A maker of handling equipment wants a floor-mounted palletizing robot for its catalogue, sold to paint, resin and solvent plants. There, filled drums, pails and cartons leave the filling line where solvent vapour may be present in normal work, and people still stack them by hand. The robot picks each load from a conveyor, swings it to a pallet, turns it to suit the layer and sets it down. The load must hang level throughout, also when power is lost.

The control cabinet stands in the safe area and supplies 400 V three-phase power; the plant has clean compressed air. The customer's gripper needs air and signals at the tool. Plants rearrange their lines, so a fork truck must be able to lift and move the robot. The maker expects to sell 120 a year.

| Need | Target or limit |
|---|---|
| Payload | 130 kg; 2,550 N downward in starts and stops |
| Turning torque at the tool | 190 N m |
| Reach, swing axis to tool axis | at least 2,300 mm |
| Tool face height, 1,500 mm out | 200 to 1,500 mm |
| Swing | at least 300° in all; 90° with full load at full reach within 2 s |
| Turn of the load | at least ±180° |
| Load level | within 0.5° |
| Repeatability | ±0.5 mm |
| Atmosphere | Zone 1, IEC 60079 series; IP65 |
| Tool face | ISO 9409-1-125-6-M10 hole pattern, 80 mm pilot |
| Gripper services | two air lines for 12 mm tube, 20 signals |
| Foot on its plinth | within 650 × 650 mm; connections may overhang |
| Mass | at most 950 kg |
| Fork tines | up to 100 × 45 mm |

# The design

## Four motions and a level load

The work needs swing, reach, lift and a turn of the load, so four driven axes are enough. The load weighs 130 × 9.81 = 1,275 N, doubled in hard starts and stops.

Lower arm and forearm are both 1,050 mm between axes. The shoulder stands 285 mm ahead of the swing axis and 560 mm up, and the tool axis lies 205 mm beyond the wrist pivot. With the lower arm 3° above level and the forearm level, reach is 285 + 1,049 + 1,050 + 205 = 2,589 mm.

A fifth motor could level the load. It would have to hold about 630 N m: 2,550 N × 0.205 m, plus some 100 N m for the wrist itself. It would also bring another protected enclosure and more cable, and rely on its brake when power fails. I use two parallelograms instead. A rear link ties a crank at the elbow to the turret, and an upper link ties the wrist to the crank. They add weight, but level the load without power.

## Keeping vapour away from four servos

Flameproof enclosures must contain an explosion. The shoulder motor's cover has about 0.056 m² of lid; at 10 bar that is 56 kN. Housings purged with clean air see at most 50 mbar, or 280 N, so 2 mm sheet will do. I choose purging.

One air path runs through the wrist, elbow, shoulder and waist housings and then the entry box. A pressure switch and a flow contact at the end prove all five rooms. Fifteen minutes at 20 l/min passes 300 l through 40 l of rooms, or 7.5 volumes, before the drives may start. The gripper's air bypasses these rooms.

## What each axis must hold

Each rated torque is motor torque less 10% for the closed housing, times ratio, at 80% efficiency, unless the reducer allows less.

- **Waist:** 5 kW, 19 N m, 123:1, giving 1,680 N m rated and 5,600 peak. The load's inertia is 130 × 2.59² = 870 kg m², and I estimate 750 for the arm. A 90° swing in 2 s takes 1.57 rad/s², about 2,550 N m.
- **Shoulder:** 6.5 kW, 201:1, 6,000 N m rated and 12,250 peak. At full stretch the load asks 1,275 × 2.1 = 2,680 N m and the arm an estimated 3,150. That leaves only about 3%.
- **Elbow:** 4.4 kW, 161:1, 2,080 N m rated and 4,500 peak, against about 1,950.
- **Tool:** 1.2 kW, giving 4 × 0.9 × 66 × 0.8 = 190 N m.

The elbow drive could sit at the shoulder and work through a rod. That would take 46 kg off the elbow and save 46 × 9.81 × 1.05 = 470 N m at the shoulder, but add a third rod with its pivots. I keep it at the elbow.

The waist reducer is hollow for the cables, so its motor stands beside it and drives through 26 and 90 teeth. Their 0.12 mm backlash comes before the reducer's 35.6:1, so at full reach it is worth 0.12 / 112.5 / 35.6 × 2,589 = 0.08 mm.

## Fourteen lines through a turning waist

The cables and tubes are rated for 360° of twist a metre. With their upper clamp on the turret's deck, about 250 mm would lie free; even the required ±150° would then give 600° a metre. A standpipe raises that clamp and leaves 500 mm free. The controller keeps the swing to ±160°, which gives 160 / 0.5 = 320° a metre. The ±175° that the waist's stop allows would give 350°, too close to the rating in a stretch hidden by sleeve and standpipe. Each line is laid 506 mm long there, for slack.

Beyond the waist the lines for elbow and tool follow the lower arm, arch over the elbow and run inside the forearm. Split inserts in the glands let the plugs through first.

## Iron where it is stiff, aluminium at the tip

At 120 a year, sand casting suits the base, turret, arms, crank and links. Ductile iron gives stiffness, and cores make the arms hollow. The shapes carry 1.5° of draft, with seats milled afterwards. The lower arm's middle is a box of about 185 × 115 mm with 14 mm walls; the full 12,250 N m would bend it at about 35 MPa. The wrist is cast in A356 aluminium, since each kilogram there costs the shoulder 20 N m.

Housings are laser-cut, formed and welded DC01 sheet. Three motors sit on plates milled from 6061-T6, which centre them and carry the seals; the wrist's motor sits on the wrist casting. Pins are turned from 42CrMo4 and ground.

Five link pivots each have two 32007 tapered roller bearings on a 35 mm pin. The worst load comes if the elbow drives the upper link onto its stop with the lower arm fully back: 4,500 N m on a 158 mm lever puts 28 kN into the rear link. The crank's pin at the elbow carries the forces of both links, about 43 kN. Loaded 27 mm from its seat, it sees 43,000 × 27 / 4,200 = 276 MPa.

## Ends of travel

At the waist, a 30 mm pin meets a steel dog between two crush tubes. Peak drive torque gives 5,600 / 0.217 = 26 kN, or 98 MPa in a tube, which stays elastic. A full-speed overrun carries about 5.3 kJ; folding the tube by 56 mm absorbs it at about 95 kN. Tube, dog, bar and pin must then be replaced. So must the fourteen lines: the turret ends at about 190°, which twists them by 190 / 0.5 = 380° a metre, past their rating.

The polyurethane buffers at shoulder and elbow take only a slow run onto the end. At speed the controller's limits must hold. If they fail, an arm can break its stop and fall with the load. The forearm's range ends 13° ahead of the buffer that stops its opening. Its folding end and both ends of the lower arm's range lie within 1° of their buffers, which leaves no room to stop. Before release these three ends must be drawn in by the stopping distance at full load, and the rest position with them, since the lower arm rests less than 2° from its rear buffer. Both ranges must be guarded by safety-rated limits on position and speed, tested at full load to stop the arm ahead of its buffers and the link stop. The link stop acts with the forearm 19° above level, 14° before the upper link's dead centre.

## Bolting down, building up and reaching in

The foot is 546 mm square. The shoulder's peak torque tips the robot with about 14,100 N m. Straight ahead, each of two anchors pulls 14,100 / 0.354 / 2 = 20 kN; on a diagonal the corner anchor takes about 25 kN. The waist bearings allow 20,580 N m.

Assembly starts with the waist reducer in the turret, which is lowered onto the base and bolted from below. Standpipe and waist motor follow, then lower arm, forearm and wrist, each with its drive. Links and crank go on next, and the tool face is checked for level. Each housing goes on over its motor, and cables are pulled in through its gland before the lid is closed for good. Leak, purge and loaded running tests come last.

A lid on the entry box gives a hand access to plugs, glands and the encoder backup cell without moving a line. Fork pockets bolt to the turret's sides.

## Check against the brief

- **Payload and 2,550 N peaks:** not shown. The shoulder's 3% and the elbow's 6% rest on estimated arm weights. If the arm's weight doubles with the load's, the shoulder needs 2 × 5,830 = 11,660 of its 12,250 N m. Before release both moments must be worked out from the finished parts' masses, and the arms lightened or the drives enlarged if they fall short; loaded running to be tested.
- **Turning torque:** met in starts and stops, where the motor gives 3 × 4 × 66 × 0.8 = 630 N m. As a continuous torque, 190 N m has nothing spare and hangs on assumed losses; a heat run in the closed housing must confirm it, or the motor must grow.
- **Reach:** met, 2,589 mm; if the shorter range keeps the lower arm 40° above level, still 285 + 804 + 1,050 + 205 = 2,344 mm.
- **Height:** met; 1,500 mm out, the tool face goes from the floor to 1,510 mm, with the forearm at its limit of 5° above level.
- **Swing and turn:** met, 320° and ±360°. The 2 s swing has the torque, but is to be tested.
- **Level:** not met in hard stops, otherwise to be tested. With the forearm 18° above level the upper link's lever would be only 80 mm, and I estimate up to 0.45° there under the steady load; a hard stop could exceed 0.5°. The controller therefore stops the forearm at 5° above level, which lengthens that lever to 313 × sin 27.9° = 146 mm. That reduces only the upper link's share of the tilt, so the tilt under 2,550 N must still be worked out anew, with the rear link and crank, and tested.
- **Repeatability:** to be tested.
- **Zone 1 and IP65:** to be tested and certified.
- **Tool face:** pattern and pilot met. The rim is 144 mm, not the standard's 160, so tools that centre on the rim will not fit.
- **Services:** met, two 12 mm air lines and 26 signal cores. They end on the wrist, which doesn't turn with the tool, so the gripper's own hoses must take that turn.
- **Foot:** met, 546 mm square.
- **Mass:** met, about 820 kg.
- **Forks:** tine size met, 112 × 52 mm inside the pockets. Safe lifting is still open: the centre of mass in the carrying pose, and the load on the pockets' welds and screws, must be worked out.
- **Supply:** met, 400 V.

The model doesn't yet have the three shorter ends of travel: it still runs the lower arm both ways, and the forearm as it folds, to within 1° of the buffers.

design.py (build123d, millimetres) builds the pieces and their assembly, and ends with product, the parts list, where each made piece names the folder of its shop programs. Its other words: bodies: what moves as one, the first standing still; joins: how the copies of a body hold; joints: a tree, each at 0 in the pose drawn; loops: pins that close a linkage; couples: gears, screws, belts and cables; cables: drawn only; order: each copy with the way it comes from, and how far; show: about six seconds of the product at work; stands: false if it is held, hung or bolted down; mounted: what a wall, door or bench holds; yearly: how many are made in a year; spec: the ratings, loads, sizes and flows of such a product; drives: what moves each axis; tools: tool points with their payload. Part 1 of 5:

FILE: design.py
"""Four-axis explosion-proof palletizing robot: 130 kg, pressurized motor housings, two levelling links."""
import math
from collections import defaultdict, namedtuple
from functools import cache

from build123d import *


# ---------------------------------------------------------------- skeleton
SHOULDER = (285, 560)                        # axis 2: forward of axis 1, above the floor
ARM, FOREARM = 1050, 1050
ARM_ANGLE, FOREARM_ANGLE = 128, -28.5        # above level
REAR_CRANK, FRONT_CRANK = (-345, 175), (263, 170)   # short sides of the two parallelograms
TOOL_REACH, TOOL_DROP = 205, 191             # flange face from the wrist pivot
DRAFT = 1.5

Round = namedtuple("Round", "x y r")         # an outline runs round this circle (r < 0: a hollow)
Corner = namedtuple("Corner", "x y r")       # an outline turns at this point, rounded by r
Spot = namedtuple("Spot", "at out")          # a place on a face, and the way out of that face


def polar(radius, angle, centre=(0, 0)):
    return centre[0] + radius * math.cos(math.radians(angle)), centre[1] + radius * math.sin(math.radians(angle))


def plus(a, b):
    return a[0] + b[0], a[1] + b[1]


def turned(point, angle, centre=(0, 0)):
    return plus(polar(point[0], angle, centre), polar(point[1], angle + 90))


def circle(pcd, count, start=0, centre=(0, 0)):
    return [polar(pcd / 2, start + 360 * k / count, centre) for k in range(count)]


def grid(half_x, half_y, centre=(0, 0), angle=0):
    return [turned((sx * half_x, sy * half_y), angle, centre) for sx, sy in ((-1, -1), (1, -1), (1, 1), (-1, 1))]


def oblong(half_x, half_y, r, centre=(0, 0), angle=0):
    return [Corner(*p, r) for p in grid(half_x, half_y, centre, angle)]


def disc(d, centre=(0, 0)):
    return [Round(*centre, d / 2)]


def slot(length, width, centre=(0, 0), angle=0):
    return [Round(*polar(side * (length - width) / 2, angle, centre), width / 2) for side in (-1, 1)]


def near(y, points):
    return [Spot((x, y, z), (0, -1, 0)) for x, z in points]


def far(y, points):
    return [Spot((x, y, z), (0, 1, 0)) for x, z in points]


def above(z, points):
    return [Spot((x, y, z), (0, 0, 1)) for x, y in points]


def below(z, points):
    return [Spot((x, y, z), (0, 0, -1)) for x, y in points]


def ahead(x, points):
    return [Spot((x, y, z), (1, 0, 0)) for y, z in points]


def behind(x, points):
    return [Spot((x, y, z), (-1, 0, 0)) for y, z in points]


def round_about(centre, radius, y, angles):
    return [Spot((polar(radius, a, centre)[0], y, polar(radius, a, centre)[1]), (polar(1, a)[0], 0, polar(1, a)[1])) for a in angles]


def upright_round(radius, z, angles, centre=(0, 0)):
    return [Spot((*polar(radius, a, centre), z), (*polar(1, a), 0)) for a in angles]


def mirrored(points):
    return [(x, -y) for x, y in points]


def lifted(spots, by):
    return [Spot(tuple(a + by * o for a, o in zip(s.at, s.out)), s.out) for s in spots]


ELBOW = polar(ARM, ARM_ANGLE, SHOULDER)
WRIST = polar(FOREARM, FOREARM_ANGLE, ELBOW)
POST_PIVOT = plus(SHOULDER, REAR_CRANK)
ARM_TOP, FOREARM_TIP, TOOL_AXIS = (ARM, 0), (FOREARM, 0), (TOOL_REACH, 0)

# ---------------------------------------------------------------- screws and holes
PITCH = {3: 0.5, 4: 0.7, 5: 0.8, 6: 1, 8: 1.25, 10: 1.5, 12: 1.75, 16: 2}
CLEAR = {3: 3.4, 4: 4.5, 5: 5.5, 6: 6.6, 8: 9, 10: 11, 12: 13.5, 16: 17.5}
HEAD = {3: 5.5, 4: 7, 5: 8.5, 6: 10, 8: 13, 10: 16, 12: 18, 16: 24}
SINK = {4: 8, 5: 10, 6: 11, 8: 15, 10: 18, 12: 20, 16: 26}
KEY = {3: 2.5, 4: 3, 5: 4, 6: 5, 8: 6, 10: 8, 12: 10, 16: 14}
BUTTON = {4: (7.6, 2.2, 2.5), 5: (9.5, 2.75, 3), 6: (10.5, 3.3, 4)}
SUNK_MOUTH = 13.8                            # countersink for ISO 10642 M6
FINE = 1.5                                   # pitch of glands, bulkhead fittings and locknuts
LEAD_IN, SPOT_FACE, DRILL_POINT = 0.8, 2, 118
TOOTHED = 0.7                                # thickness of a DIN 6798 lock washer for M6
STUD_FOOT = 0.8                              # flange of an ISO 13918 weld stud M6
CLINCH_HOLE, CLINCH_SHANK, CLINCH_THREAD = 5.4, 1.4, 7      # blind self-clinching nut M4
CORD, GROOVE_WIDTH, GROOVE_DEPTH, FACE_GROOVE = 3, 4, 2.5, 2.3      # O-rings: squeezed 17% in a bore, 23% on a face
DRAIN_SEAT = 18                              # for an O-ring, where a grease drain crosses from a reducer's carrier into a casting
DOWEL_LENGTH = {5: 12, 8: 20}                # ISO 2338 m6: half pressed into the reducer, half in a slot of the link
DOWEL_PLAY, DOWEL_FLOAT = 0.06, 0.5          # across that slot, and each way along it: the pilot centres the reducer, and the dowel only clocks it
GAUGE_HOLE = 8                               # a gauge pinned in one on either link sets that axis to zero
HOLD_HOLE = 6.6                              # through a casting, for the screws that hold it while it is bored

# ---------------------------------------------------------------- bought drives
# Reducer: z = 0 where the case flange bolts on, +z toward the output. body and flange diameters; body length behind, flange
# thickness, nose length; carrier diameter, output face, input end; case bolts (size, count, circle); carrier bolts; bore;
# dowel size, and its angle on the case's and on the carrier's bolt circle; where the grease leaves the carrier's face.
Reducer = namedtuple("Reducer", "body flange back thick nose carrier face tail tail_d bolt bolts pcd out_bolt out_bolts out_pcd bore dowel case_dowel out_dowel drain")
WAIST_REDUCER = Reducer(326, 386, 12, 22, 78, 296, 107, 10, 200, 12, 16, 364, 16, 12, 240, 80, 8, -8, 0, (0, 80))
WAIST_BELLY = (344, 36)                      # the stretch of its case between flange and base: diameter, length
SHOULDER_REDUCER = Reducer(256, 312, 60, 55, 0, 220, 65, 74, 170, 12, 24, 280, 16, 12, 176, 53, 8, -90, 0, (0, 0))
ELBOW_REDUCER = Reducer(204, 250, 41, 26, 0, 170, 49, 60, 140, 10, 16, 226, 12, 12, 136, 53, 8, -56.25, 180, (50, 0))
WRIST_REDUCER = Reducer(130, 154, 27, 21, 14, 110, 39, 33, 84, 6, 16, 142, 8, 8, 58, 31, 5, -90, 0, (0, 0))


def case_dowel(r, centre=(0, 0)):
    """The dowel's place on the link that carries a reducer's case."""
    return [polar(r.pcd / 2, -r.case_dowel, centre)]


def out_dowel(r, centre=(0, 0)):
    return [polar(r.out_pcd / 2, -r.out_dowel, centre)]


def drain(r, centre=(0, 0)):
    return [plus(centre, p) for p in mirrored([r.drain])]


# Servo: z = 0 on the flange face, +z along the shaft. square, over the corners, spigot and its length, bolt circle and size, flange;
# lengths of frame, brake and encoder; shaft diameter, length, key width and end thread.
Servo = namedtuple("Servo", "side corners spigot nose pcd bolt flange frame brake encoder shaft reach key tap")
WAIST_SERVO = Servo(130, 165, 110, 5, 145, 8, 14, 205, 45, 40, 24, 55, 8, 8)
SHOULDER_SERVO = Servo(180, 230, 114.3, 3.2, 200, 12, 18, 195, 50, 40, 35, 79, 10, 8)
ELBOW_SERVO = Servo(180, 230, 114.3, 3.2, 200, 12, 18, 142, 50, 40, 35, 79, 10, 8)
WRIST_SERVO = Servo(110, 145, 95, 5, 130, 8, 12, 94, 35, 30, 19, 55, 6, 6)
SHOULDER_GREASE_DEPTH, ELBOW_GREASE_DEPTH, WRIST_GREASE_DEPTH = 72, 66, 34       # drilled in to the reducers
MODULE, PINION_TEETH, GEAR_TEETH, BACKLASH = 2.5, 26, 90, 0.12
WAIST_REDUCTION, SHOULDER_RATIO, ELBOW_RATIO, WRIST_RATIO = 35.61, 201, 161, 66
WAIST_MOTOR_ANGLE = 188
WAIST_MOTOR = polar(MODULE * (PINION_TEETH + GEAR_TEETH) / 2, WAIST_MOTOR_ANGLE)

# ---------------------------------------------------------------- link pivots: two 32007 tapered roller bearings on a 35 pin
EYE, EYE_LENGTH, EYE_GAP, BOSS_LENGTH = 92, 58, 2, 46
PIN, PIN_HEAD, PIN_HEAD_HEIGHT, PIN_PRESS = 35, 50, 8, 0.05
BEARING, BEARING_WIDTH, CUP_WIDTH, CUP_SEAT = 62, 18, 14, 61.95
CIRCLIP, CIRCLIP_GROOVE, CIRCLIP_GROOVE_WIDTH = 2, 65, 2.15      # DIN 472 for a 62 bore: both cups stand on it
CAP, CAP_DEPTH, CAP_WALL, NUT_AT, NUT_HEIGHT, PAST_NUT = 75, 8, 1.2, 3, 11, 1
NUT, NUT_COLLAR, NUT_SLOTTED = 50, 44, 7     # GUK M35 x 1.5: a pronged socket drives it from the face, and its nylon ring locks it
SEAL_BORE, SEAL_WIDTH = 45, 7
FIRST_SEAT = NUT_AT + NUT_HEIGHT + BEARING_WIDTH        # depth of the circlip under the cap face
SECOND_SEAT = FIRST_SEAT + CIRCLIP
SPACER = EYE_LENGTH + EYE_GAP - SECOND_SEAT - BEARING_WIDTH
PIVOT_LENGTH = EYE_LENGTH + EYE_GAP + BOSS_LENGTH
POST_Y = 62                                  # cap face of the turret's post and of the wrist's horn
LINK_Y = POST_Y + EYE_LENGTH + EYE_GAP       # cap face of both links
CRANK_Y = LINK_Y + EYE_LENGTH + EYE_GAP      # near face of the crank's bosses
CRANK_CAP_Y = CRANK_Y + EYE_LENGTH

# ---------------------------------------------------------------- base
FOOT, FOOT_RADIUS, FOOT_INSET, SOLE, WEB_TOP, PAD_TOP, PAD_START = 273, 86, 5, 8, 30, 34, 135
ANCHOR_NEAR, ANCHOR_FAR, ANCHOR_HOLE, JACK_WASHER = 177, 237, 24, 3
FOOT_PAD = oblong(20, 66, 8, (FOOT - 16, 0))                                    # in the middle of the foot's front edge
CONE_FOOT, CONE_TOP, CONE_HEIGHT, CONE_WALL, CONE_SKIRT, CONE_NECK = 231, 181, 191, 17, 48, 146
WELL, DECK_UNDER, HATCH, HATCH_SEAT, HATCH_SEAT_Z = 336, 118, 330, 384, 13
TURRET_UNDER, WAIST_FLANGE_Z = 232, 252      # the reducer's flange lies in a recess of the turret, and only its screws' heads stand out
CARRIER_SPIGOT, CARRIER_SPIGOT_LENGTH = 130, 8
DECK_Z = WAIST_FLANGE_Z - WAIST_REDUCER.face
PORT_HALF, PORT_Y, PORT_TOP, PORT_MID = 99, -271, 118, 65
DUCT_X, DUCT_HALF, DUCT_TOP, DUCT_MID = -375, 157, 151, 78
DUCT_PLAN = [Corner(DUCT_X, -DUCT_HALF, 6), Corner(-295, -DUCT_HALF, 20), Corner(-266, -136, 20), Corner(-120, -112, 6),
             Corner(-120, 112, 6), Corner(-266, 136, 20), Corner(-295, DUCT_HALF, 20), Corner(DUCT_X, DUCT_HALF, 6)]
STOP_RADIUS, STOP_PIN, STOP_LENGTH = 217, 30, 32
STOP_SHANK, STOP_PRESS, STOP_DRIFT = 56, 0.04, 8                                # the pin is driven out through the drift hole
STOP_BOSS, STOP_BOSS_TOP = 54, 300                                              # round the pin's seat
# The pin meets a steel dog, which slides on a bar between two lugs of the base, against a steel tube on either side. The drive's peak torque (26 kN) leaves
# the tube elastic. An overrun with the rated load at full reach and speed (5.3 kJ) folds it by 56 at about 95 kN on the pin, which bears 110 kN,
# and ends 15 degrees on; tube, dog, bar and pin are then replaced
STOP_Z, STOP_GAP, STOP_LUG_TOP, STOP_LUG_BACK = 175, 100, 196, -257             # the bar's height; from the middle to a lug
STOP_LUG = [Corner(STOP_LUG_BACK, STOP_GAP, 4), Corner(-185, STOP_GAP, 4), Corner(-185, 119, 4), Corner(STOP_LUG_BACK, 130, 4)]
STOP_BAR, STOP_BAR_PLAY, STOP_BAR_HALF, STOP_LUG_OUT, STOP_SCREW_Y = 30, 0.1, 122, 127, 112
DOG, DOG_UNDER, DOG_FLOOR, DOG_TOP, DOG_WEB, DOG_CRADLE = (46, 40), DUCT_TOP + 1, 198, 228, 7, 36
CRUSH_TUBE, CRUSH_WALL, CRUSH_LENGTH = 36, 2.5, STOP_GAP - DOG[1] / 2 - 1       # with play for the lugs' draft
STOP_BORES = near(-STOP_LUG_OUT, [(-STOP_RADIUS, STOP_Z)]) + far(STOP_LUG_OUT, [(-STOP_RADIUS, STOP_Z)])
STOP_SCREWS = behind(STOP_LUG_BACK, [(side * STOP_SCREW_Y, STOP_Z) for side in (-1, 1)])
STOP_SCREW_DEPTH = -STOP_LUG_BACK - STOP_RADIUS - STOP_BAR / 2
ANCHORS = grid(ANCHOR_NEAR, ANCHOR_FAR)
JACKS = above(PAD_TOP, grid(ANCHOR_FAR, ANCHOR_NEAR))
WAIST_CARRIER_BOLTS = below(DECK_UNDER + 2, circle(WAIST_REDUCER.out_pcd, WAIST_REDUCER.out_bolts, 15))
HATCH_POINTS = circle(358, 8, 22.5)
PORT_POINTS = grid(89, 43, (0, PORT_MID))
DUCT_POINTS = [(y, DUCT_MID + z) for y in (-144, -48, 48, 144) for z in (-62, 62)]
WELL_PLUG, WELL_PLUG_DEPTH, WELL_PLUG_SINK = upright_round(CONE_TOP + 1, 173, [0])[0], 20, 3      # to look for grease in the well
# The well drains through its far wall. The duct drains along a gutter onto the hatch, where two umbrella valves let water out and none in
WELL_DRAINS, WELL_DRAIN, WELL_DRAIN_DEPTH = upright_round(CONE_TOP + 6, DECK_Z, [70, 110]), 8, 27
GUTTER, HATCH_DRAINS, VALVE_STEM, VALVE_PORTS = oblong(14, 8, 5, (0, 34)), circle(260, 2), 4, circle(14, 4)
WAIST_DRAIN, WAIST_ZERO_ANGLE = below(DECK_UNDER, drain(WAIST_REDUCER)), 120    # reached through the side port
BASE_DRAIN_SEATS = above(DECK_Z, drain(WAIST_REDUCER))
BASE_ZERO_HOLE, FOOT_THREAD = upright_round(CONE_TOP + 0.5, 178, [WAIST_ZERO_ANGLE]), ahead(FOOT, [(-186, 16)])
# Purge air and the user's two lines come in through the duct's far wall, outside the purged rooms
AIR_PORTS, AIR_PORT_THREAD, DUCT_INSIDE = far(DUCT_HALF + 1, [(-335, z) for z in (48, 78, 108)]), 16, 132
FITTING_GAP = 2                              # a taper thread seals, and is tight before its hexagon meets the wall
GASKET, SQUEEZED, COVER = 2, 1.7, 3
ENTRY_PLATE, ENTRY_FLANGE, ENTRY_END, ENTRY_LENGTH, ENTRY_MID = 8, 7, 6, 150, 92
ENTRY_HALF, ENTRY_FLOOR, ENTRY_TOP, ENTRY_CORNER = 122, 34, 176, 6
# Plate and flange rise in the middle, for the screws over the box
ENTRY_OUTLINE = [*oblong(175, 89, 10, (0, ENTRY_MID))[:3], *[Corner(y, z, 10) for y, z in ((140, 181), (125, 196), (-125, 196), (-140, 181), (-175, 181))]]
ENTRY_GLANDS, TRUNK_GLAND = [(-8, 98), (-76, 76)], (60, 76)                     # their cap nuts are in the box, under its lid
EARTH, PLATE_EARTH, BASE_EARTH = (-84, 58), (102, 116), below(DECK_UNDER, [(-108, -108)])
ENTRY_POINTS = [(y, ENTRY_MID + z) for y in (-166, 166) for z in (-76, 0, 76)]
ENTRY_POINTS += [(y, z) for y in (-84, 0, 84) for z in (ENTRY_FLOOR - 12, ENTRY_TOP + 10)]
ENTRY_BOX = [Corner(-ENTRY_HALF, ENTRY_FLOOR, ENTRY_CORNER), Corner(ENTRY_HALF, ENTRY_FLOOR, ENTRY_CORNER), Corner(ENTRY_HALF, ENTRY_TOP, 1), Corner(-ENTRY_HALF, ENTRY_TOP, 1)]
# The flange is faced after welding and seats metal to metal, on an O-ring in the plate
ENTRY_WINDOW, ENTRY_GROOVE = oblong(116, 62, 10, (0, 102)), 3                   # from the window to the groove
# Through the lid a hand reaches the plugs, the glands and the cell, and no line is moved
ENTRY_LID, ENTRY_OPENING = oblong(66, 104, 8), oblong(50, 88, 8)
ENTRY_LID_POINTS = [(x, 48 * k) for x in (-58, 58) for k in range(-2, 3)] + grid(20, 96)
# Power, encoders and the user's signals: the terminals of the two intrinsically safe receptacles lie over 50 from the power's
RECEPTACLES, EXHAUST, SWITCH = [(-64, 130), (-24, 62), (32, 62)], (0, 142), (84, 62)
BOARD, BOARD_AT, BOARD_HOLES, BOARD_THICK, STANDOFF = (90, 66), (66, 126), grid(40, 28), 1.6, 10
CELL_AT, CELL_PEGS = (-4, 8), (10.425, 27.375)      # the Bulgin BX0123 holder's first pin, and its pegs from there
RETURN_MOUTH = (-424, 84, 144)               # the purge air comes back into the entry box in the corner far from the exhaust
BOARD_PLUG = (-36, 0)                        # to the encoder cables

# ---------------------------------------------------------------- turret
DISC, FLOOR_UNDER, FLOOR_TOP, DECK, DECK_TOP, SEAT_TOP = 468, 260, 284, 396, 314, 318
FORK_Y, FORK_PAD, FORK_BOLT_Z = 274, 112, 268
FLOOR_PLAN = [Corner(FORK_PAD, -FORK_Y + 3, 8), Corner(190, -165, 20), Corner(250, -122, 12), Corner(250, 72, 12), Corner(190, 165, 20),
              Corner(FORK_PAD, FORK_Y - 3, 8), Corner(-FORK_PAD, FORK_Y - 3, 8), Corner(-236, 90, 20), Corner(-236, -110, 20), Corner(-FORK_PAD, -FORK_Y + 3, 8)]
CHEEK_NEAR, CHEEK_FAR, CHEEK_RING, CHEEK_FOOT = -126, -43, 158, (112, 256)
# The cheek's foot takes every start and stop of axes 1 and 2. A haunch spreads it into the deck, and into a ledge that falls from there to the front wall
HAUNCH = [Corner(*p, 14) for p in ((104, -101), (290, -97), (290, -36), (104, -32))]
HAUNCH_TOP, HAUNCH_SLOPE, HAUNCH_FILLET = 356, 10, 24
LEDGE_FROM, LEDGE_CREST, LEDGE_TO, LEDGE_FALL, LEDGE_NEAR, LEDGE_FAR = 80, 186, 320, 14, -122, -11
FRONT_WINDOW, FRONT_WINDOW_DEPTH = slot(78, 42, (-42, 84), 12), 26
FRONT_WINDOW_FILLET, SILL, SILL_FALL = 20, oblong(30, 40, 14, (-36, 110)), 20    # its floor in the cheek is round, and its sill falls inward to the ledge
GEAR_ROOM, GEAR_ROOM_TOP, SLEEVE_SEAL, SLEEVE_SEAL_WIDTH = 244, 302, 100, 10
WAIST_PILOT, WAIST_PILOT_DEPTH, PINION_ROOM, PINION_FLOOR = 124, 10, 78, 270
SHOULDER_PILOT, ELBOW_PILOT = 180, 150
POST_NEAR, POST_FAR = 76, 116
# The pads are bonded to steel feet, and their screws' heads lie 15 under their faces. They take a slow run onto the end of axis 2 or 3; at speed the controller's limits hold
BUFFER, LONG_BUFFER = (44, 38, 22), (64, 38, 22)        # along the radius, along the axis, thick
BUFFER_FOOT, BUFFER_SCREWS, LONG_BUFFER_SCREWS = 3, [(0, 0)], [(0, -16), (0, 16)]
SHOULDER_BUFFERS, SHOULDER_BUFFER_R, SHOULDER_BUFFER_Y = (-11, 6), (184, 184), -66      # faces of the arm's lug
ELBOW_BUFFERS, ELBOW_BUFFER_R, ELBOW_BUFFER_Y = (122, 139), (176, 186), 25                   # the long one stops the opening
TURRET_LUGS = (-8.5, 135.5)                  # where the arm's lug stands when its buffers meet the turret
WAIST_CASE_POINTS = circle(WAIST_REDUCER.pcd, WAIST_REDUCER.bolts, WAIST_MOTOR_ANGLE + 11.25)
WAIST_PLATE_POINTS = [(-30, -69), (15, -69), (15, 69), (-30, 69)]
PLATE_POINTS = [polar(106, 90 * k + side * 11.25) for k in range(4) for side in (-1, 1)]
SHOULDER_CASE_BOLTS = near(CHEEK_NEAR, circle(SHOULDER_REDUCER.pcd, SHOULDER_REDUCER.bolts, 7.5, SHOULDER))
# Grease goes in on each reducer's motor side, and leaves through its carrier on the output side
WAIST_GREASE, SHOULDER_GREASE = above(DECK_TOP, [(40, -90)]), round_about(SHOULDER, CHEEK_RING + 0.5, -111, [150])
TURRET_HOLES = grid(60, 236)                 # they hold it for boring (the robot is lifted by its fork pockets)
TURRET_ZERO_HOLES = near(-86, [polar(176, -22, SHOULDER)]) + upright_round(DISC / 2, 246, [WAIST_ZERO_ANGLE])
CLIP_POST, CLIP_POST_HEIGHT, CLIP_POST_STUD, CLIP_POST_AT, CLIP_POST_ANGLE = 24, 52, 18, (146, 26), 18      # it holds the trunk above axis 1
FORK_POINTS = [(x, FORK_BOLT_Z) for x in (-90, -30, 30, 90)]
FORK_TUBE, FORK_LENGTH, FORK_TOP, FORK_PLATE, FORK_PLATE_FOOT = (120, 60, 4), 254, 347, 10, 250
SLEEVE, SLEEVE_WALL, SLEEVE_FROM, SLEEVE_TO, SLEEVE_PLAY = 80, 4, 92, 314, 0.06
SLEEVE_THREAD, SLEEVE_THREAD_DEPTH, SLEEVE_RUN_OUT = 75, 17, 4                  # M75 x 1.5 to EN 60423, for the gland in its foot
BUSH_BORE, BUSH_RIM, BUSH_LENGTH, BUSH_PRESS = 66, 6, 14, 0.1                   # a plastic bush in the sleeve's top
FOOT_GLAND_HEX, FOOT_GLAND_CAP, FOOT_GLAND_SHANK, FOOT_GLAND_OUT, FOOT_GLAND_GRIP, FOOT_GLAND_DRAIN = 85, 82, 14, 30, 10, 5
# A split cable entry covers the standpipe's mouth, and seals each line in a hole of its own
COWL, COWL_FOOT, COWL_BODY, COWL_ROOM, COWL_HEIGHT, COWL_PCD = 122, 5, 96, 8, 16, 110
# Between that gland and the cowl the lines lie free along axis 1 and take its twist: the length, each line's slack, its rating in degrees a metre
TWIST_LENGTH, TWIST_SLACK, TWIST_RATING = 500, 6, 360
TWIST_FROM = SLEEVE_FROM - FOOT_GLAND_OUT + FOOT_GLAND_GRIP
COWL_Z = TWIST_FROM + TWIST_LENGTH - COWL_ROOM
# A standpipe on the deck carries the cowl. Its tube ends inside both flanges, and a driver passes between the head's ears to the foot's screws
STANDPIPE, STANDPIPE_WALL, STANDPIPE_FLANGE, STANDPIPE_PLAY, STANDPIPE_SET_BACK, STANDPIPE_HEAD, STANDPIPE_EAR = 88.9, 2, 5, 0.4, 1, 102, 7
STANDPIPE_Z, STANDPIPE_POINTS, COWL_POINTS = DECK_TOP + SQUEEZED, circle(COWL_PCD, 4, 45), circle(COWL_PCD, 4, 75)
STANDPIPE_LENGTH = COWL_Z - STANDPIPE_Z - 2 * STANDPIPE_SET_BACK
LINES = {"waist power": 13, "shoulder power": 13, "elbow power": 12, "wrist power": 9, "waist encoder": 7, "shoulder encoder": 7, "elbow encoder": 7, "wrist encoder": 7,
         "user": 9, "air 1": 12, "air 2": 12, "earth": 7, "feed": 8, "wrist to elbow": 8, "elbow to shoulder": 8, "shoulder to waist": 8, "return": 8}
IN_SLEEVE = dict(zip(("air 2", "waist power", "elbow power", "air 1", "user", "wrist power", "shoulder encoder", "earth", "shoulder power"), circle(48, 9, -30)))
IN_SLEEVE |= zip(("feed", "wrist encoder", "return", "waist encoder", "elbow encoder"), circle(20, 5, 36))
GEAR_Z, GEAR_WIDTH, GEAR_HUB, GEAR_HUB_LENGTH, GEAR_BORE = 274, 22, 136, 12, 92
GEAR_POINTS, GEAR_SINK, HUB_FILLET = circle(114, 6), 6.5, 0.8
PINION_Z, PINION_WIDTH, PINION_HUB, PINION_LENGTH, PINION_SINK, PINION_SINK_DEPTH = 272, 26, 44, 62, 34, 12.5

# ---------------------------------------------------------------- lower arm: x along it, z across to its rear, y as in the product
ARM_PARTING, ARM_WALL, ARM_EDGE = 90, 14, 10
ARM_NEAR, ARM_NEAR_TOP, ARM_FAR, ARM_FAR_TOP = -40, 56, 124, 172
ARM_BEND = (215, 530)                        # between these the near face steps across
ARM_HUB, ARM_TOP_HUB, ARM_HUB_FACE, ARM_TOP_FACE, ARM_WEB, ARM_NOSE = 174, 134, -41, 51, 48, Round(0, -147, 48)
ARM_OUTLINE = [Round(0, 0, ARM_HUB), Round(-32, -148, 50), Corner(140, -164, 300), Corner(330, -153, 900), Corner(560, -122, 900), Corner(900, -116, 600),
               Round(ARM, 0, ARM_TOP_HUB), Corner(850, 62, 90), Corner(520, 62, 900), Corner(250, 18, 60), Corner(204, 46, 24)]
ARM_PLATE, ARM_PLATE_PLACES = (108, 82), ((406, -47), (700, -28))
ARM_PLATE_POINTS = grid(47, 34)
ARM_RIM, ELBOW_ZERO_ANGLE = 3, 45            # axis 3's gauge holes line up with the arm upright and the forearm level
ARM_ZERO_HOLES = round_about(polar(65, 313), ARM_HUB - 3, -22, [223]) + round_about(ARM_TOP, ARM_TOP_HUB, 74, [ELBOW_ZERO_ANGLE])
ARM_ARROW, ARM_ARROW_HIGH = [Corner(284 + x, z - 65, 3) for x, z in ((0, -60), (15, -46), (15, 46), (0, 60), (-15, 46), (-15, -46))], 1.5      # a raised pad
ARM_EXIT, ARM_OVAL = (790, -36), (46, 48, -190)
ARM_RIB = [Round(848, 44, 6), Round(876, 122, 6)]       # on the web under the elbow
ARM_EARTH, SHOULDER_DRAIN = far(ARM_WEB + SPOT_FACE, [(0, -40)]), far(ARM_WEB + SPOT_FACE, drain(SHOULDER_REDUCER))
SHOULDER_CARRIER_BOLTS = far(ARM_WEB, circle(SHOULDER_REDUCER.out_pcd, SHOULDER_REDUCER.out_bolts, 15))
ARM_TOP_WEB, ARM_HOLE = 93, polar(188, 150, ARM_TOP)
ELBOW_DRAIN = far(ARM_TOP_WEB + SPOT_FACE, drain(ELBOW_REDUCER, ARM_TOP))
ELBOW_CARRIER_BOLTS = far(ARM_TOP_WEB, circle(ELBOW_REDUCER.out_pcd, ELBOW_REDUCER.out_bolts, 15, ARM_TOP))

# ---------------------------------------------------------------- forearm: x along it, z across to its top
FORE_HALF, FORE_WALL, FORE_HUB, FORE_FACE, FORE_SEAT, FORE_TIP, FORE_TIP_FACE = 48, 12, 138, -51, 20, 54, 50
FORE_OUTLINE = [Round(0, 0, FORE_HUB), Corner(330, -62, 900), Corner(690, -32, 3000), Corner(985, -30, 100), Round(FOREARM, 0, FORE_TIP),
                Corner(740, 86, 3000), Corner(300, 112, 2000)]
FORE_WINDOW, FORE_HOSE_HOLE, FORE_EXIT = slot(118, 60, (447, 32), 4), slot(84, 50, (222, 6), 82), (966, 0)
ELBOW_GLAND, ELBOW_WAY, ELBOW_GLAND_PAD = (156, -48), 40, 34
NUT_POCKET, NUT_POCKET_DEPTH = oblong(28, 23.5, 8, ELBOW_GLAND), 16             # under the elbow's plate: it keeps the gland's locknut from turning
# The upper link lands on a padded pin with the forearm 19 degrees above level, 14 short of the link's dead centre. The pin is pressed into a strut
# between both walls, and bears the 15 kN of axis 3's peak torque
LINK_STOP, LINK_STOP_PIN, LINK_STOP_SEAT, LINK_STOP_STRUT, LINK_STOP_HEAD = (360, 29), 30, 72, 50, (36, 4)
LINK_STOP_PAD, LINK_STOP_Y = 44, (126, 166)
ELBOW_GREASE, FORE_ZERO_HOLE = round_about((0, 0), FORE_HUB + 0.5, -32, [213.75]), round_about((0, 0), FORE_HUB, 32, [ELBOW_ZERO_ANGLE + 90])
FORE_HOSE_THREADS = near(-FORE_HALF, [(246, 50), (256, 2), (214, -46)])
ELBOW_CASE_BOLTS = near(FORE_FACE, circle(ELBOW_REDUCER.pcd, ELBOW_REDUCER.bolts))
STRAP_FOOT, STRAP_ANGLE, STRAP_SCREWS, STRAP_LENGTH, STRAP_THICK = (186, 70), 141, (0, 40), 114, 6
STRAP_POINTS = [polar(s, STRAP_ANGLE, STRAP_FOOT) for s in STRAP_SCREWS]
STRAP_BOSS, STRAP_Y = [Round(*p, 17) for p in STRAP_POINTS], -FORE_HALF - 3
SHEATH, CLIP_Y, CLIP_ASIDE, CLIP_SCREW = 44, -82, 12, -18
CLIP_BAND = CLIP_ASIDE - CLIP_SCREW, STRAP_Y - CLIP_Y - STRAP_THICK             # a band clip's axis: aside from its screw, above its foot

# ---------------------------------------------------------------- crank and links
CRANK_BODY, CRANK_PARTING, CRANK_HUB = (CRANK_Y + 4, CRANK_Y + BOSS_LENGTH - 4), CRANK_Y + 14, 100
CRANK_OUTLINE = [Round(0, 0, 78), Round(*FRONT_CRANK, EYE / 2 - 6), Corner(0, 104, 520), Round(*REAR_CRANK, EYE / 2 - 6)]
CRANK_BRACKET_POINTS = [(140, 125), (190, 150)]
CLAMP_AT, CLAMP_ANGLE, CLAMP_PLATE, CLAMP_HOLES, CLAMP_AXIS, CLAMP_THREAD = (71, 254), -25, 6, (20, 19), 36, 16
CLAMP_POINTS = grid(*CLAMP_HOLES, CLAMP_AT, CLAMP_ANGLE)
LINK_PARTING, LINK_THICK, LINK_WEB, LINK_FLANGE = LINK_Y + 24, 32, 10, 8
UPPER_DEPTH, UPPER_PADS = 48, [61 + 232 * k for k in range(5)]
REAR_DEPTH, REAR_BOW, REAR_PADS = 66, 135, [78 + 298 * k for k in range(4)]
LINK_PAD = 28

# ---------------------------------------------------------------- wrist: origin on its pivot
EAR_IN, EAR_OUT, EAR_COVER, EAR_COVER_THICK, EAR_SPIGOT, EAR_RECESS = 53, 113, 88, 5, 10, (54, 12.5)
SHIM = 0.5                                   # nominal: each ear's shim is chosen to set the bearings' preload
EAR_POINTS = circle(76, 4, 45)
WRIST_RADIUS, WRIST_TOP, WRIST_UNDER, WRIST_BACK, NECK, NECK_Z = 97, -20, -86, 106, 156, -129
WRIST_MOTOR_Z, WRIST_ROOM = -76, 154
HORN_NEAR, HORN_FAR, HORN_FRONT, FORK_ROOT = 86, 110, 258, 10
WRIST_CASE_POINTS = circle(WRIST_REDUCER.pcd, WRIST_REDUCER.bolts, 11.25, TOOL_AXIS)
WRIST_GREASE = upright_round(NECK / 2, -95, [60], TOOL_AXIS)
WRIST_LAND = 1                               # the milled land under the housing's gasket stands so far above the cast top
HORN_HOLES = [(150, 14), (226, 70)]                                             # they hold it for boring
WRIST_FOOT_POINTS = [(-89, -62), (-89, 0), (-89, 58), (-45, 74), (70, 54), (87, 6), (81, -34), (36, -81), (-30, -85)]
SERVICE_X, SERVICE_THICK, SERVICE_SCREWS = 126, 3, near(-WRIST_RADIUS, [(145, -34), (145, -60)])
SERVICE_AIR, SERVICE_SOCKET = [(-163, -32), (-127, -32)], (-150, -78)
TAB_X, TAB_WIDTH, TAB_SCREWS = 196, 28, near(-WRIST_RADIUS, [(196, -34), (196, -60)])
STAY_X, STAY_Y, STAY_WIDTH = TOOL_REACH + WRIST_RADIUS + 2, 6, 40
STAY_SCREWS = ahead(STAY_X, [(STAY_Y - 11, -36), (STAY_Y + 11, -36)])
STAY_TOP_Z = 34
# Tool face: ISO 9409-1-125-6-M10 (125 pitch circle, 80 H7 pilot, 10 H7 pin hole), with four more M10 and an 8 H7 hole opposite the pin's.
# Tools centre on the pilot, 8 of which is clear of the bolts' heads; the rim is 144, not the standard's 160
FLANGE, FLANGE_THICK, FLANGE_PCD, FLANGE_PILOT, FLANGE_PILOT_DEPTH, FLANGE_RECESS, FLANGE_THREAD = 144, 26, 125, 80, 16, 3, 15
FLANGE_DOWELS, FLANGE_DOWEL_DEPTH, FLANGE_DRAIN = list(zip((10, 8), circle(FLANGE_PCD, 2))), 14, 12
FLANGE_THREADS = [p for k, p in enumerate(circle(FLANGE_PCD, 12)) if k % 6]
FLANGE_BOLT_POINTS = circle(WRIST_REDUCER.out_pcd, WRIST_REDUCER.out_bolts, 22.5)
FLANGE_SIDE_SCREWS = upright_round(FLANGE / 2, 11, (-82, -15))
FLANGE_ZERO_ANGLE, FLANGE_GAUGE, ZERO_LUG = -22.5, 4, 10                        # axis 4's gauge holes: in the flange's rim, and in a lug on the reducer's nose
FLANGE_ZERO_HOLE = upright_round(FLANGE / 2, 21, [FLANGE_ZERO_ANGLE])

# ---------------------------------------------------------------- motor housings: z = 0 on the link, +z outward
SHEET, RING, RING_WIDTH, LID, LID_SCREW_INSET, RING_THREAD = 2, 10, 14, 4, 9, 6
PLATE, PLATE_LIP, PLATE_SPIGOT, PLATE_PLAY, SPIGOT_PLAY, PILOT_PLAY, RIM_SCREW_Z = 22, 3, 8, 0.5, 0.1, 0.06, 16.5
# A rolled housing strays by 0.5, so its seal is a sponge wedge, squeezed by 1.6, whose ramp leads the housing on. The seal lies
# next to the lip, where no screw hole passes over it, and the screws seal their own holes
GROOVE_Z, GROOVE_INSET, WEDGE_WIDTH, WEDGE_HIGH, WEDGE_CREST, PLUG_LEAD = 5, 6, 6, 5.6, 1.4, 1
SHELL_CORNER = 10                            # room for that seal
CAP_LID, LID_EDGE = 11, 3
SHOULDER_SHELL, SHOULDER_LENGTH = [Round(-126, -120, SHELL_CORNER), Round(89, -120, SHELL_CORNER), Round(0, 0, 126)], 317
ELBOW_SHELL, ELBOW_LENGTH = [Round(18, -60, 105), Round(128, -44, 77), Round(0, 0, 124)], 273
WAIST_SHELL, WAIST_LENGTH = oblong(75, 82, 18), 338
WRIST_SHELL, WRIST_LENGTH = [Corner(-82, 61, SHELL_CORNER), Corner(-82, -72, SHELL_CORNER), Corner(72, -72, 24), Corner(72, 61, 30)], 126
SHOULDER_RIM_ANGLES = (90, 56, 22, -22, -46, -68, -90, -116, -147, 202, 158, 124)
ELBOW_RIM_ANGLES = (124, 158, 202, 236, 270, 304)
SHOULDER_GLAND = Spot((-98, -130, 66), (0, -1, 0))
WAIST_GLAND = Spot((75, 0, 293), (1, 0, 0))
SIDE_BOX, SIDE_BOX_Z = (92, 62), (129, 323)                                     # behind the waist housing: out, half width; from, to
HAT, HAT_Y, HAT_FLANGES, HAT_Z, HAT_SCREWS = (-56, 16), -122, (20, 30), 14, (-67, 36)      # beside the wrist housing
WRIST_FOOT, WRIST_NEAR, WRIST_FRONT = 5, -72, 72
HAT_FLANGE = 3
HAT_FACE = WRIST_NEAR - SQUEEZED - HAT_FLANGE
WRIST_GLAND, WRIST_GLAND_ROOM = (-20, -98), 44
TRUNK_WRAP, MOTOR_BUNDLE, WRIST_BUNDLE = 42, 26, 23      # across the fabric wraps
# A gland's bore passes the motor's power plug (27, at the wrist 21), and then the encoder's (15) beside the power cable (13, at the wrist 9)
GLAND_BORE = {32: 26, 40: 34, 50: 42}
MOTOR_GLAND_HOLE, WRIST_GLAND_HOLE = 40.5, 32.5


# ================================================================ outlines and features
SIDE = Plane.XZ                              # sketches across the arm's plane; its normal is -y
ENDWISE = Plane((0, 0, 0), (0, 1, 0), (1, 0, 0))


def tangent(a, b):
    """Heading of the straight that leaves circle a and meets circle b."""
    lean = (b.r - a.r) / math.hypot(b.x - a.x, b.y - a.y)
    return math.atan2(b.y - a.y, b.x - a.x) - math.asin(round(lean) if abs(abs(lean) - 1) < 1e-9 else lean)


def swing(before, after):
    return (after - before + math.pi) % math.tau - math.pi


def rounds(outline, closed=True):
    """An outline, counter-clockwise, as the circles that it runs round."""
    if len(outline) == 1:
        return list(outline)
    bare = [Round(c.x, c.y, 0) if isinstance(c, Corner) else c for c in outline]
    ways = [tangent(a, b) for a, b in zip(bare, bare[1:] + bare[:1])]
    found = []
    for k, c in enumerate(outline):
        if isinstance(c, Corner) and c.r and (closed or 0 < k < len(outline) - 1):
            turn = swing(ways[k - 1], ways[k])
            r, inward = math.copysign(c.r, turn), ways[k - 1] + turn / 2 + math.pi / 2
            found.append(Round(*polar(r / math.cos(turn / 2), math.degrees(inward), c), r))
        else:
            found.append(bare[k])
    return found


Run = namedtuple("Run", "start end centre r heading turn")      # a straight (turn 0) or an arc

def runs(outline, inset=0, closed=True):
    """The straights and arcs of an outline, moved to its left by inset."""
    circles = [Round(c.x, c.y, c.r - inset) for c in rounds(outline, closed)]
    on = lambda c, heading: polar(c.r, math.degrees(heading) - 90, c)
    if len(circles) == 1:
        return [Run(on(circles[0], a), on(circles[0], a + math.pi), circles[0][:2], circles[0].r, a, math.pi) for a in (0, math.pi)]
    pairs = list(zip(circles, circles[1:] + circles[:closed]))
    ways, found = [tangent(a, b) for a, b in pairs], []
    for k, (a, b) in enumerate(pairs):
        found.append(Run(on(a, ways[k]), on(b, ways[k]), None, 0, ways[k], 0))
        if closed or k < len(pairs) - 1:
            after = ways[(k + 1) % len(ways)]
            turn = (after - ways[k]) % math.tau if b.r > 0 else -((ways[k] - after) % math.tau)
            found.append(Run(on(b, ways[k]), on(b, after), b[:2], b.r, ways[k], turn))
    return found


def length_of(run):
    return run.r * run.turn if run.turn else math.dist(run.start, run.end)


def point_on(run, share):
    """Point and heading at that share of a run."""
    heading = run.heading + run.turn * share
    if run.turn:
        return polar(run.r, math.degrees(heading) - 90, run.centre), heading
    return polar(length_of(run) * share, math.degrees(heading), run.start), heading


def along(path, distance):
    distance %= sum(map(length_of, path))
    for run in path:
        if distance <= length_of(run) + 1e-9:
            return point_on(run, distance / length_of(run))
        distance -= length_of(run)


def edges_of(path, z=0):
    return [Edge.make_three_point_arc((*r.start, z), (*point_on(r, 0.5)[0], z), (*r.end, z)) if r.turn else Edge.make_line((*r.start, z), (*r.end, z))
            for r in path if length_of(r) > 1e-6]


def wire(outline, inset=0, z=0):
    if len(outline) == 1:
        return Wire([Edge.make_circle(outline[0].r - inset, Plane((outline[0].x, outline[0].y, z)))])
    return Wire(edges_of(runs(outline, inset), z))


def region(outline, inset=0):
    return Face(wire(outline, inset))


def strip(path, thick):
    """The section of a bent strip; its metal lies left of the path."""
    right, left = runs(path, 0, False), runs(path, thick, False)
    ends = [Edge.make_line(right[0].start, left[0].start), Edge.make_line(right[-1].end, left[-1].end)]
    return Face(Wire(edges_of(right) + ends[1:] + edges_of(left)[::-1] + ends[:1]))


def prism(outline, low, high, inset=0, plane=Plane.XY):
    return plane * Solid.extrude(Face(wire(outline, inset, low)), (0, 0, high - low))


def drafted(outline, low, high, parting, edge=(0, 0), inset=0, plane=Plane.XY, draft=DRAFT):
    """A cast body from low to high: widest at the parting, drafted away from it, its two end edges rounded."""
    widest = min(max(parting, low), high)
    solid = Solid.make_loft([wire(outline, inset + abs(z - widest) * math.tan(math.radians(draft)), z) for z in sorted({low, widest, high})], ruled=True)
    for z, r in zip((low, high), edge):
        if r:
            solid = solid.fillet(r, [e for e in solid.edges() if abs(e.start_point().Z - z) + abs((e @ 0.5).Z - z) < 1e-4])
    return plane * solid


def slab(outline, y0, y1, parting, edge=(0, 0), inset=0):
    """The same across the arm's plane, from y0 to y1."""
    return drafted(outline, -y1, -y0, -parting, edge[::-1], inset, SIDE)


def blended(solid, r, where=lambda at: True):
    """Fillets a casting's inside corners: all, or those whose middle lies where asked."""
    sides, corners = defaultdict(list), []
    for face in solid.faces():
        for edge in face.edges():
            sides[edge].append(face)
    for edge, faces in sides.items():
        if len(faces) == 2 and where(edge @ 0.5):
            a, b = (face.normal_at(edge @ 0.5) for face in faces)
            corners += [edge] * (a.dot(b) < 0.96 and solid.is_inside(edge @ 0.5 + (a - b).normalized() * 0.2))
    return solid.fillet(r, corners)


def place(spot, spin=0):
    across = (0, 1, 0) if abs(spot.out[0]) > 0.999 else (1, 0, 0) if abs(spot.out[0]) < 1e-9 else Vector(0, 0, 1).cross(Vector(spot.out)) if abs(spot.out[2]) < 1e-9 else (0, 1, 0)
    return Plane(spot.at, across, spot.out).location * Rot(0, 0, spin)


def turned_solid(profile):
    """A solid of revolution about z through (diameter, z)."""
    return Solid.revolve(Face(Wire.make_polygon([(d / 2, 0, z) for d, z in profile])), 360, Axis.Z)


def bore(spots, *steps, lead=0, over=0):
    """Stepped holes: each step is (diameter, depth under the face). over: they also clear what stands above the face."""
    mouth = steps[0][0] + 2 * lead
    profile, depth = [(0, over), (mouth, over)] + [(mouth, 0)] * bool(over and lead), lead
    for k, (d, to) in enumerate(steps):
        profile += [(d, -depth)] * bool(k or lead) + [(d, -to)]
        depth = to
    tool = turned_solid(profile + [(0, -depth)])
    add([place(s) * tool for s in spots], mode=Mode.SUBTRACT)


def drilled_depth(d, depth):
    return depth + math.ceil(2 * PITCH[d])


def tapped(spots, d, depth, over=0):
    bore(spots, (d, depth), (round(d - PITCH[d], 1), drilled_depth(d, depth)), over=over)


def all_tapped(sets):
    for spots, d, depth in sets:
        tapped(spots, d, depth)


def grease_port(spots, depth):
    bore(spots, (10, 12), (8.5, depth), over=3)


def reamed(spots, d, depth):
    """A drilled or reamed hole, down to its drill's point."""
    tool = turned_solid([(0, 0), (d, 0), (d, -depth), (0, -depth - d / 2 / math.tan(math.radians(DRILL_POINT / 2)))])
    add([place(s) * tool for s in spots], mode=Mode.SUBTRACT)


def dowel_depth(d):
    return DOWEL_LENGTH[d] / 2 + 1


def dowel_slot(spots, d, pilot):
    """It points at the centre of the reducer's pilot."""
    at, out = spots[0]
    x, y = at[::2] if out[1] else at[:2]
    return slot(d + 2 * DOWEL_FLOAT, d + DOWEL_PLAY, (x, y), math.degrees(math.atan2(y - pilot[1], x - pilot[0])))


def all_dowelled(sets):
    for spots, d, pilot in sets:
        plane = SIDE if spots[0].out[1] else Plane.XY
        levels = [plane.z_dir.dot(Vector(s.at)) for s in spots + lifted(spots, -dowel_depth(d))]
        add(prism(dowel_slot(spots, d, pilot), *sorted(levels), plane=plane), mode=Mode.SUBTRACT)


def bearing_eye(spot):
    """Cap recess, and one bore for both cups with the circlip's groove between them."""
    bore([spot], (CAP, CAP_DEPTH), (CUP_SEAT, FIRST_SEAT), (CIRCLIP_GROOVE, FIRST_SEAT + CIRCLIP_GROOVE_WIDTH), lead=LEAD_IN)
    bore([Spot(lifted([spot], -EYE_LENGTH)[0].at, tuple(-o for o in spot.out))], (CUP_SEAT, EYE_LENGTH - SECOND_SEAT), lead=LEAD_IN)


def pin_eye(spot):
    """The pin's press seat, with a recess for its head."""
    bore([spot], (PIN_HEAD + 2, PIN_HEAD_HEIGHT), (PIN, BOSS_LENGTH), lead=LEAD_IN)


def rim_spots(outline, angles, z):
    """Where rays from the motor's axis meet a housing's wall."""
    edge, found = wire(outline), []
    for angle in angles:
        way = Vector(*polar(1, angle))
        hit = max((v for e in edge.edges() for v in e.find_intersection_points(Axis((0, 0, 0), way))), key=way.dot)
        heading = edge.tangent_at(edge.param_at_point(hit))
        out = Vector(heading.Y, -heading.X)
        found.append(Spot((hit.X, hit.Y, z), tuple(out if out.dot(way) > 0 else -out)))
    return found


# ================================================================ castings
def base_pad(sx, sy):
    corners = [Corner(PAD_START, PAD_START, 10), Corner(FOOT, PAD_START + 12, 12), Corner(FOOT, FOOT, FOOT_RADIUS), Corner(PAD_START + 12, FOOT, 12)]
    return [Corner(sx * c.x, sy * c.y, c.r) for c in corners[::sx * sy]]


PORT_WINDOW, DUCT_WINDOW = oblong(78, 36, 14, (0, PORT_MID)), oblong(DUCT_INSIDE, 52, 14, (0, DUCT_MID))


def stop_lugs(duct):
    """The two lugs of the waist stop, filleted into the duct's roof and flush with its sides."""
    root = DUCT_TOP - 10
    lean = (STOP_Z - root) * math.tan(math.radians(DRAFT))
    lugs = [drafted([Corner(c.x, side * c.y, c.r) for c in STOP_LUG[::side]], root, STOP_LUG_TOP, SOLE, (0, 2), -lean) for side in (-1, 1)]
    roof = prism(oblong(43, STOP_LUG_OUT + 12, 4, ((STOP_LUG_BACK + STOP_LUG[1].x) / 2, 0)), DUCT_TOP - 12, DUCT_TOP)
    return blended(roof.fuse(*lugs).solid(), 3) & drafted(duct, SOLE, TURRET_UNDER, SOLE, inset=-1.5)


@cache
def base_body(stock=0):
    """With stock, the faces of port and duct stand out by so much and have draft."""
    faces = drafted(oblong(400, 400, 10, (DUCT_X + 400, PORT_Y + 400)), SOLE, 300, SOLE, inset=-stock, draft=1.2 * bool(stock))
    with BuildPart() as part:
        add(drafted(oblong(FOOT - FOOT_INSET, FOOT - FOOT_INSET, FOOT_RADIUS), SOLE, WEB_TOP, SOLE, (0, 4)))
        add([drafted(base_pad(sx, sy), 0, PAD_TOP, SOLE, (0, 4)) for sx in (-1, 1) for sy in (-1, 1)])
        add(drafted(FOOT_PAD, SOLE, WEB_TOP, SOLE, (0, 4)))
        with BuildSketch(Plane.XZ) as cone:
            Polygon((0, SOLE), (CONE_FOOT + 14, SOLE), (CONE_FOOT + 13, WEB_TOP - 2), (CONE_FOOT + 1, WEB_TOP + 1), (CONE_FOOT, CONE_SKIRT), (CONE_TOP + 2, CONE_NECK), (CONE_TOP, CONE_HEIGHT), (0, CONE_HEIGHT), align=None)
            fillet(cone.vertices().filter_by(lambda v: abs(v.X - CONE_FOOT) < 0.1), 30)
            fillet(cone.vertices().filter_by(lambda v: abs(v.X - CONE_FOOT - 1) < 0.1), 9)
            fillet(cone.vertices().filter_by(lambda v: abs(v.X - CONE_TOP - 2) < 0.1), 120)
            fillet(cone.vertices().filter_by(lambda v: abs(v.X - CONE_TOP) < 0.1), 3)
        revolve(axis=Axis.Z)
        add(drafted(oblong(PORT_HALF + 2, 70, 8, (0, PORT_Y + 58)), SOLE, PORT_TOP, SOLE, (0, 4)) & faces)
        long_duct = [Corner(c.x - 14 * (c.x == DUCT_X), c.y, c.r + 4) for c in DUCT_PLAN]
        add(drafted(long_duct, SOLE, DUCT_TOP, SOLE, (0, 5), -2) & faces)
        add(stop_lugs(long_duct))
    return part.part.solid()


@cache
def base_room():
    """The cored inside: cone, side port and cable duct."""
    with BuildPart() as part:
        with BuildSketch(Plane.XZ) as room:
            Polygon((0, 0), (HATCH / 2, 0), (HATCH / 2, PAD_TOP), (CONE_FOOT - CONE_WALL + 4, PAD_TOP), (CONE_TOP - 2, DECK_UNDER), (0, DECK_UNDER), align=None)
            fillet(room.vertices().filter_by(lambda v: v.X > HATCH / 2 + 1), 10)
        revolve(axis=Axis.Z)
        add(prism(PORT_WINDOW, 120, -PORT_Y + 10, plane=SIDE))
        add(prism(oblong(100, 40, 14, (0, DUCT_MID - 4)), -300, -130, plane=ENDWISE))
        add(prism(DUCT_WINDOW, DUCT_X - 10, -296, plane=ENDWISE))
        add(prism(GUTTER, -300, -HATCH / 2 + 10, plane=ENDWISE))
    return part.part.solid()


def base_well():
    return drafted(disc(WELL), DECK_Z - 3, CONE_HEIGHT + 1, CONE_HEIGHT + 1, (4, 0)) - drafted(disc(WAIST_REDUCER.carrier), DECK_Z - 9, DECK_Z, 0)


BASE_TAPS = [(below(HATCH_SEAT_Z, HATCH_POINTS), 6, 14), (near(PORT_Y, PORT_POINTS), 5, 14), (behind(DUCT_X, DUCT_POINTS), 6, 14), (BASE_EARTH + FOOT_THREAD, 6, 14)]      # places, size, depth
BASE_DOWELS = [(above(DECK_Z, out_dowel(WAIST_REDUCER)), WAIST_REDUCER.dowel, (0, 0))]      # place, size, the pilot's centre


def make_base():
    with BuildPart() as part:
        add(base_body())
        add([base_room(), base_well()], mode=Mode.SUBTRACT)
        bore(above(DECK_Z, [(0, 0)]), (CARRIER_SPIGOT, 40), lead=LEAD_IN)
        bore(WAIST_CARRIER_BOLTS, (CLEAR[16], 40))
        bore(lifted(WAIST_CARRIER_BOLTS, 4), (SINK[16] + 2, 4))
        bore(below(0, [(0, 0)]), (HATCH_SEAT, HATCH_SEAT_Z))
        bore(above(PAD_TOP, ANCHORS), (ANCHOR_HOLE, PAD_TOP))
        bore(JACKS, (16, PAD_TOP))
        all_tapped(BASE_TAPS)
        all_dowelled(BASE_DOWELS)
        bore([WELL_PLUG], (10, WELL_PLUG_DEPTH), lead=WELL_PLUG_SINK, over=1)
        reamed(lifted(WELL_DRAINS, 3), WELL_DRAIN, WELL_DRAIN_DEPTH + 3)
        grease_port(WAIST_DRAIN, DECK_Z - DECK_UNDER)
        bore(BASE_DRAIN_SEATS, (DRAIN_SEAT, FACE_GROOVE))
        bore(BASE_ZERO_HOLE, (GAUGE_HOLE, 8), over=1)
        bore(AIR_PORTS, (AIR_PORT_THREAD, DUCT_HALF + 2 - DUCT_INSIDE), over=1)
        bore(STOP_BORES, (STOP_BAR, STOP_LUG_OUT - STOP_GAP + 2), over=3)
        bore(STOP_SCREWS, (8, STOP_SCREW_DEPTH + 2), over=1)
    return part.part


def lug_outline(angle, side, inner, outer, width, centre):
    """A lug that a buffer meets: its face lies a buffer's thickness to one side of the radius at that angle."""
    face = side * (BUFFER[2] + 0.5)
    points = [(inner, face), (outer, face), (outer, face + side * width), (inner, face + side * width * 1.7)]
    return [Corner(*turned(p, angle, centre), 5) for p in points[::side]]


CHEEK_OUTLINE = [Corner(CHEEK_FOOT[0], FLOOR_UNDER + 4, 5), Corner(CHEEK_FOOT[1] - 16, FLOOR_UNDER + 4, 5), Round(*SHOULDER, CHEEK_RING)]
CHEEK_MID = (CHEEK_NEAR + CHEEK_FAR) / 2
FRONT_SLOPE = math.degrees(runs(CHEEK_OUTLINE)[2].heading)
FRONT_WALL = Plane((CHEEK_FOOT[1] - 16, 0, FLOOR_UNDER + 4), (0, 1, 0), (polar(1, FRONT_SLOPE - 90)[0], 0, polar(1, FRONT_SLOPE - 90)[1]))
POST_OUTLINE = [Corner(-140, DECK_TOP - 20, 5), Corner(40, DECK_TOP - 20, 5), Corner(POST_PIVOT[0] + 32, 630, 200), Round(*POST_PIVOT, 38), Corner(POST_PIVOT[0] - 44, 660, 200)]
POST_POCKET = [Corner(-118, DECK_TOP + 24, 10), Corner(14, DECK_TOP + 24, 10), Corner(POST_PIVOT[0] + 18, 630, 200), Corner(POST_PIVOT[0] + 18, 682, 8), Corner(POST_PIVOT[0] - 22, 682, 8)]


@cache
def turret_table(stock=0):
    """Disc, floor and deck. With stock, the faces of the fork pads stand out by so much and have draft."""
    with BuildPart() as part:
        add(drafted([Round(0, 0, DISC / 2), Round(STOP_RADIUS, 0, STOP_BOSS / 2)], TURRET_UNDER, FLOOR_UNDER + 4, FLOOR_UNDER, (3, 0)))
        add(drafted(FLOOR_PLAN, FLOOR_UNDER, FLOOR_TOP, FLOOR_UNDER, (0, 4)))
        add(drafted(disc(DECK), FLOOR_TOP - 4, DECK_TOP, FLOOR_UNDER, (0, 5)))
        add(drafted(WAIST_SHELL, FLOOR_TOP - 4, SEAT_TOP, FLOOR_UNDER, inset=-1).moved(Location(WAIST_MOTOR)))
        for side in (-1, 1):
            pad = drafted(oblong(FORK_PAD - 4, 40, 6, (0, side * (FORK_Y - 30))), FORK_PLATE_FOOT, FLOOR_TOP + 2, FLOOR_UNDER, (2, 2))
            add(pad & drafted(oblong(300, FORK_Y + stock, 10), TURRET_UNDER, DECK_TOP, FLOOR_UNDER, draft=DRAFT * bool(stock)))
        add(blended(part.part.solid(), 3, lambda at: at.Z > FLOOR_TOP - 0.1 and abs(at.Y) < DECK / 2 + 1), mode=Mode.REPLACE)
        add(drafted(disc(STOP_BOSS, (STOP_RADIUS, 0)), FLOOR_TOP - 4, STOP_BOSS_TOP, FLOOR_UNDER, (0, 3)))
    return part.part.solid()


def cheek_haunch():
    toe = DECK_TOP - (LEDGE_TO - LEDGE_CREST) * math.tan(math.radians(LEDGE_FALL))
    ledge = [Corner(LEDGE_FROM, FLOOR_TOP - 12, 0), Corner(LEDGE_TO, FLOOR_TOP - 12, 0), Corner(LEDGE_TO, toe, 0), Corner(LEDGE_CREST, DECK_TOP, 100), Corner(LEDGE_FROM, DECK_TOP, 0)]
    foot = prism(ledge, -LEDGE_FAR, -LEDGE_NEAR, plane=SIDE).fuse(drafted(HAUNCH, FLOOR_TOP, HAUNCH_TOP, FLOOR_TOP, draft=HAUNCH_SLOPE))
    return blended(foot.solid(), HAUNCH_FILLET).split(FRONT_WALL.offset(-2), Keep.BOTTOM)


@cache
def turret_cheek():
    window, (inward, down) = prism(FRONT_WINDOW, -FRONT_WINDOW_DEPTH, 8), polar(2 * FRONT_WINDOW_DEPTH, 180 + SILL_FALL)
    sill = Solid.extrude(FRONT_WALL.offset(1) * region(SILL), (inward, 0, down))
    with BuildPart() as part:
        add(slab(CHEEK_OUTLINE, CHEEK_NEAR, CHEEK_FAR, CHEEK_MID, (6, 3), -1))
        flare = [Corner(CHEEK_MID, 0, 4), Corner(70, 0, 4), Corner(64, 46, 20), Corner(16, 94, 30), Corner(CHEEK_MID, 94, 4)]
        add(drafted(flare, -20, 0.5, -20, (0, 3), plane=FRONT_WALL) - sill)
        add(slab(lug_outline(TURRET_LUGS[0], -1, 140, 204, 28, SHOULDER), -86, CHEEK_FAR - 2, CHEEK_FAR, (3, 0)))
        add(slab(lug_outline(TURRET_LUGS[1], 1, 140, 190, 20, SHOULDER), -86, CHEEK_FAR - 2, CHEEK_FAR, (3, 0)))
        front = [Corner(206, FLOOR_TOP + 6, 12), Corner(236, FLOOR_TOP + 6, 12), Corner(330, 398, 8), Corner(206, 408, 12)]
        add(slab(oblong(46, 52, 10, (122, DECK_TOP + 54)), CHEEK_NEAR - 2, CHEEK_NEAR + 36, CHEEK_NEAR - 2, (0, 5)), mode=Mode.SUBTRACT)
        add(cheek_haunch())
        add(slab(front, CHEEK_NEAR - 2, CHEEK_NEAR + 40, CHEEK_NEAR - 2, (0, 5)), mode=Mode.SUBTRACT)
        add(FRONT_WALL * window.fillet(FRONT_WINDOW_FILLET, window.edges().group_by(Axis.Z)[0]), mode=Mode.SUBTRACT)
    return blended(part.part.solid(), 3, lambda at: at.Z > SHOULDER[1] - 100)


@cache
def turret_post():
    with BuildPart() as part:
        add(slab(POST_OUTLINE, POST_NEAR, POST_FAR, POST_NEAR + 24, (4, 4)))
        add(slab(POST_POCKET, POST_NEAR - 1, POST_NEAR + 20, POST_NEAR - 1, (0, 4)), mode=Mode.SUBTRACT)
        add(drafted(disc(EYE, POST_PIVOT), -POST_Y - EYE_LENGTH, -POST_Y, 0, (2, 2), plane=SIDE, draft=0))
    return blended(part.part.solid(), 5)


SHOULDER_PLATE_SCREWS, STOP_SEAT = near(CHEEK_NEAR, [plus(SHOULDER, p) for p in PLATE_POINTS]), below(TURRET_UNDER, [(STOP_RADIUS, 0)])
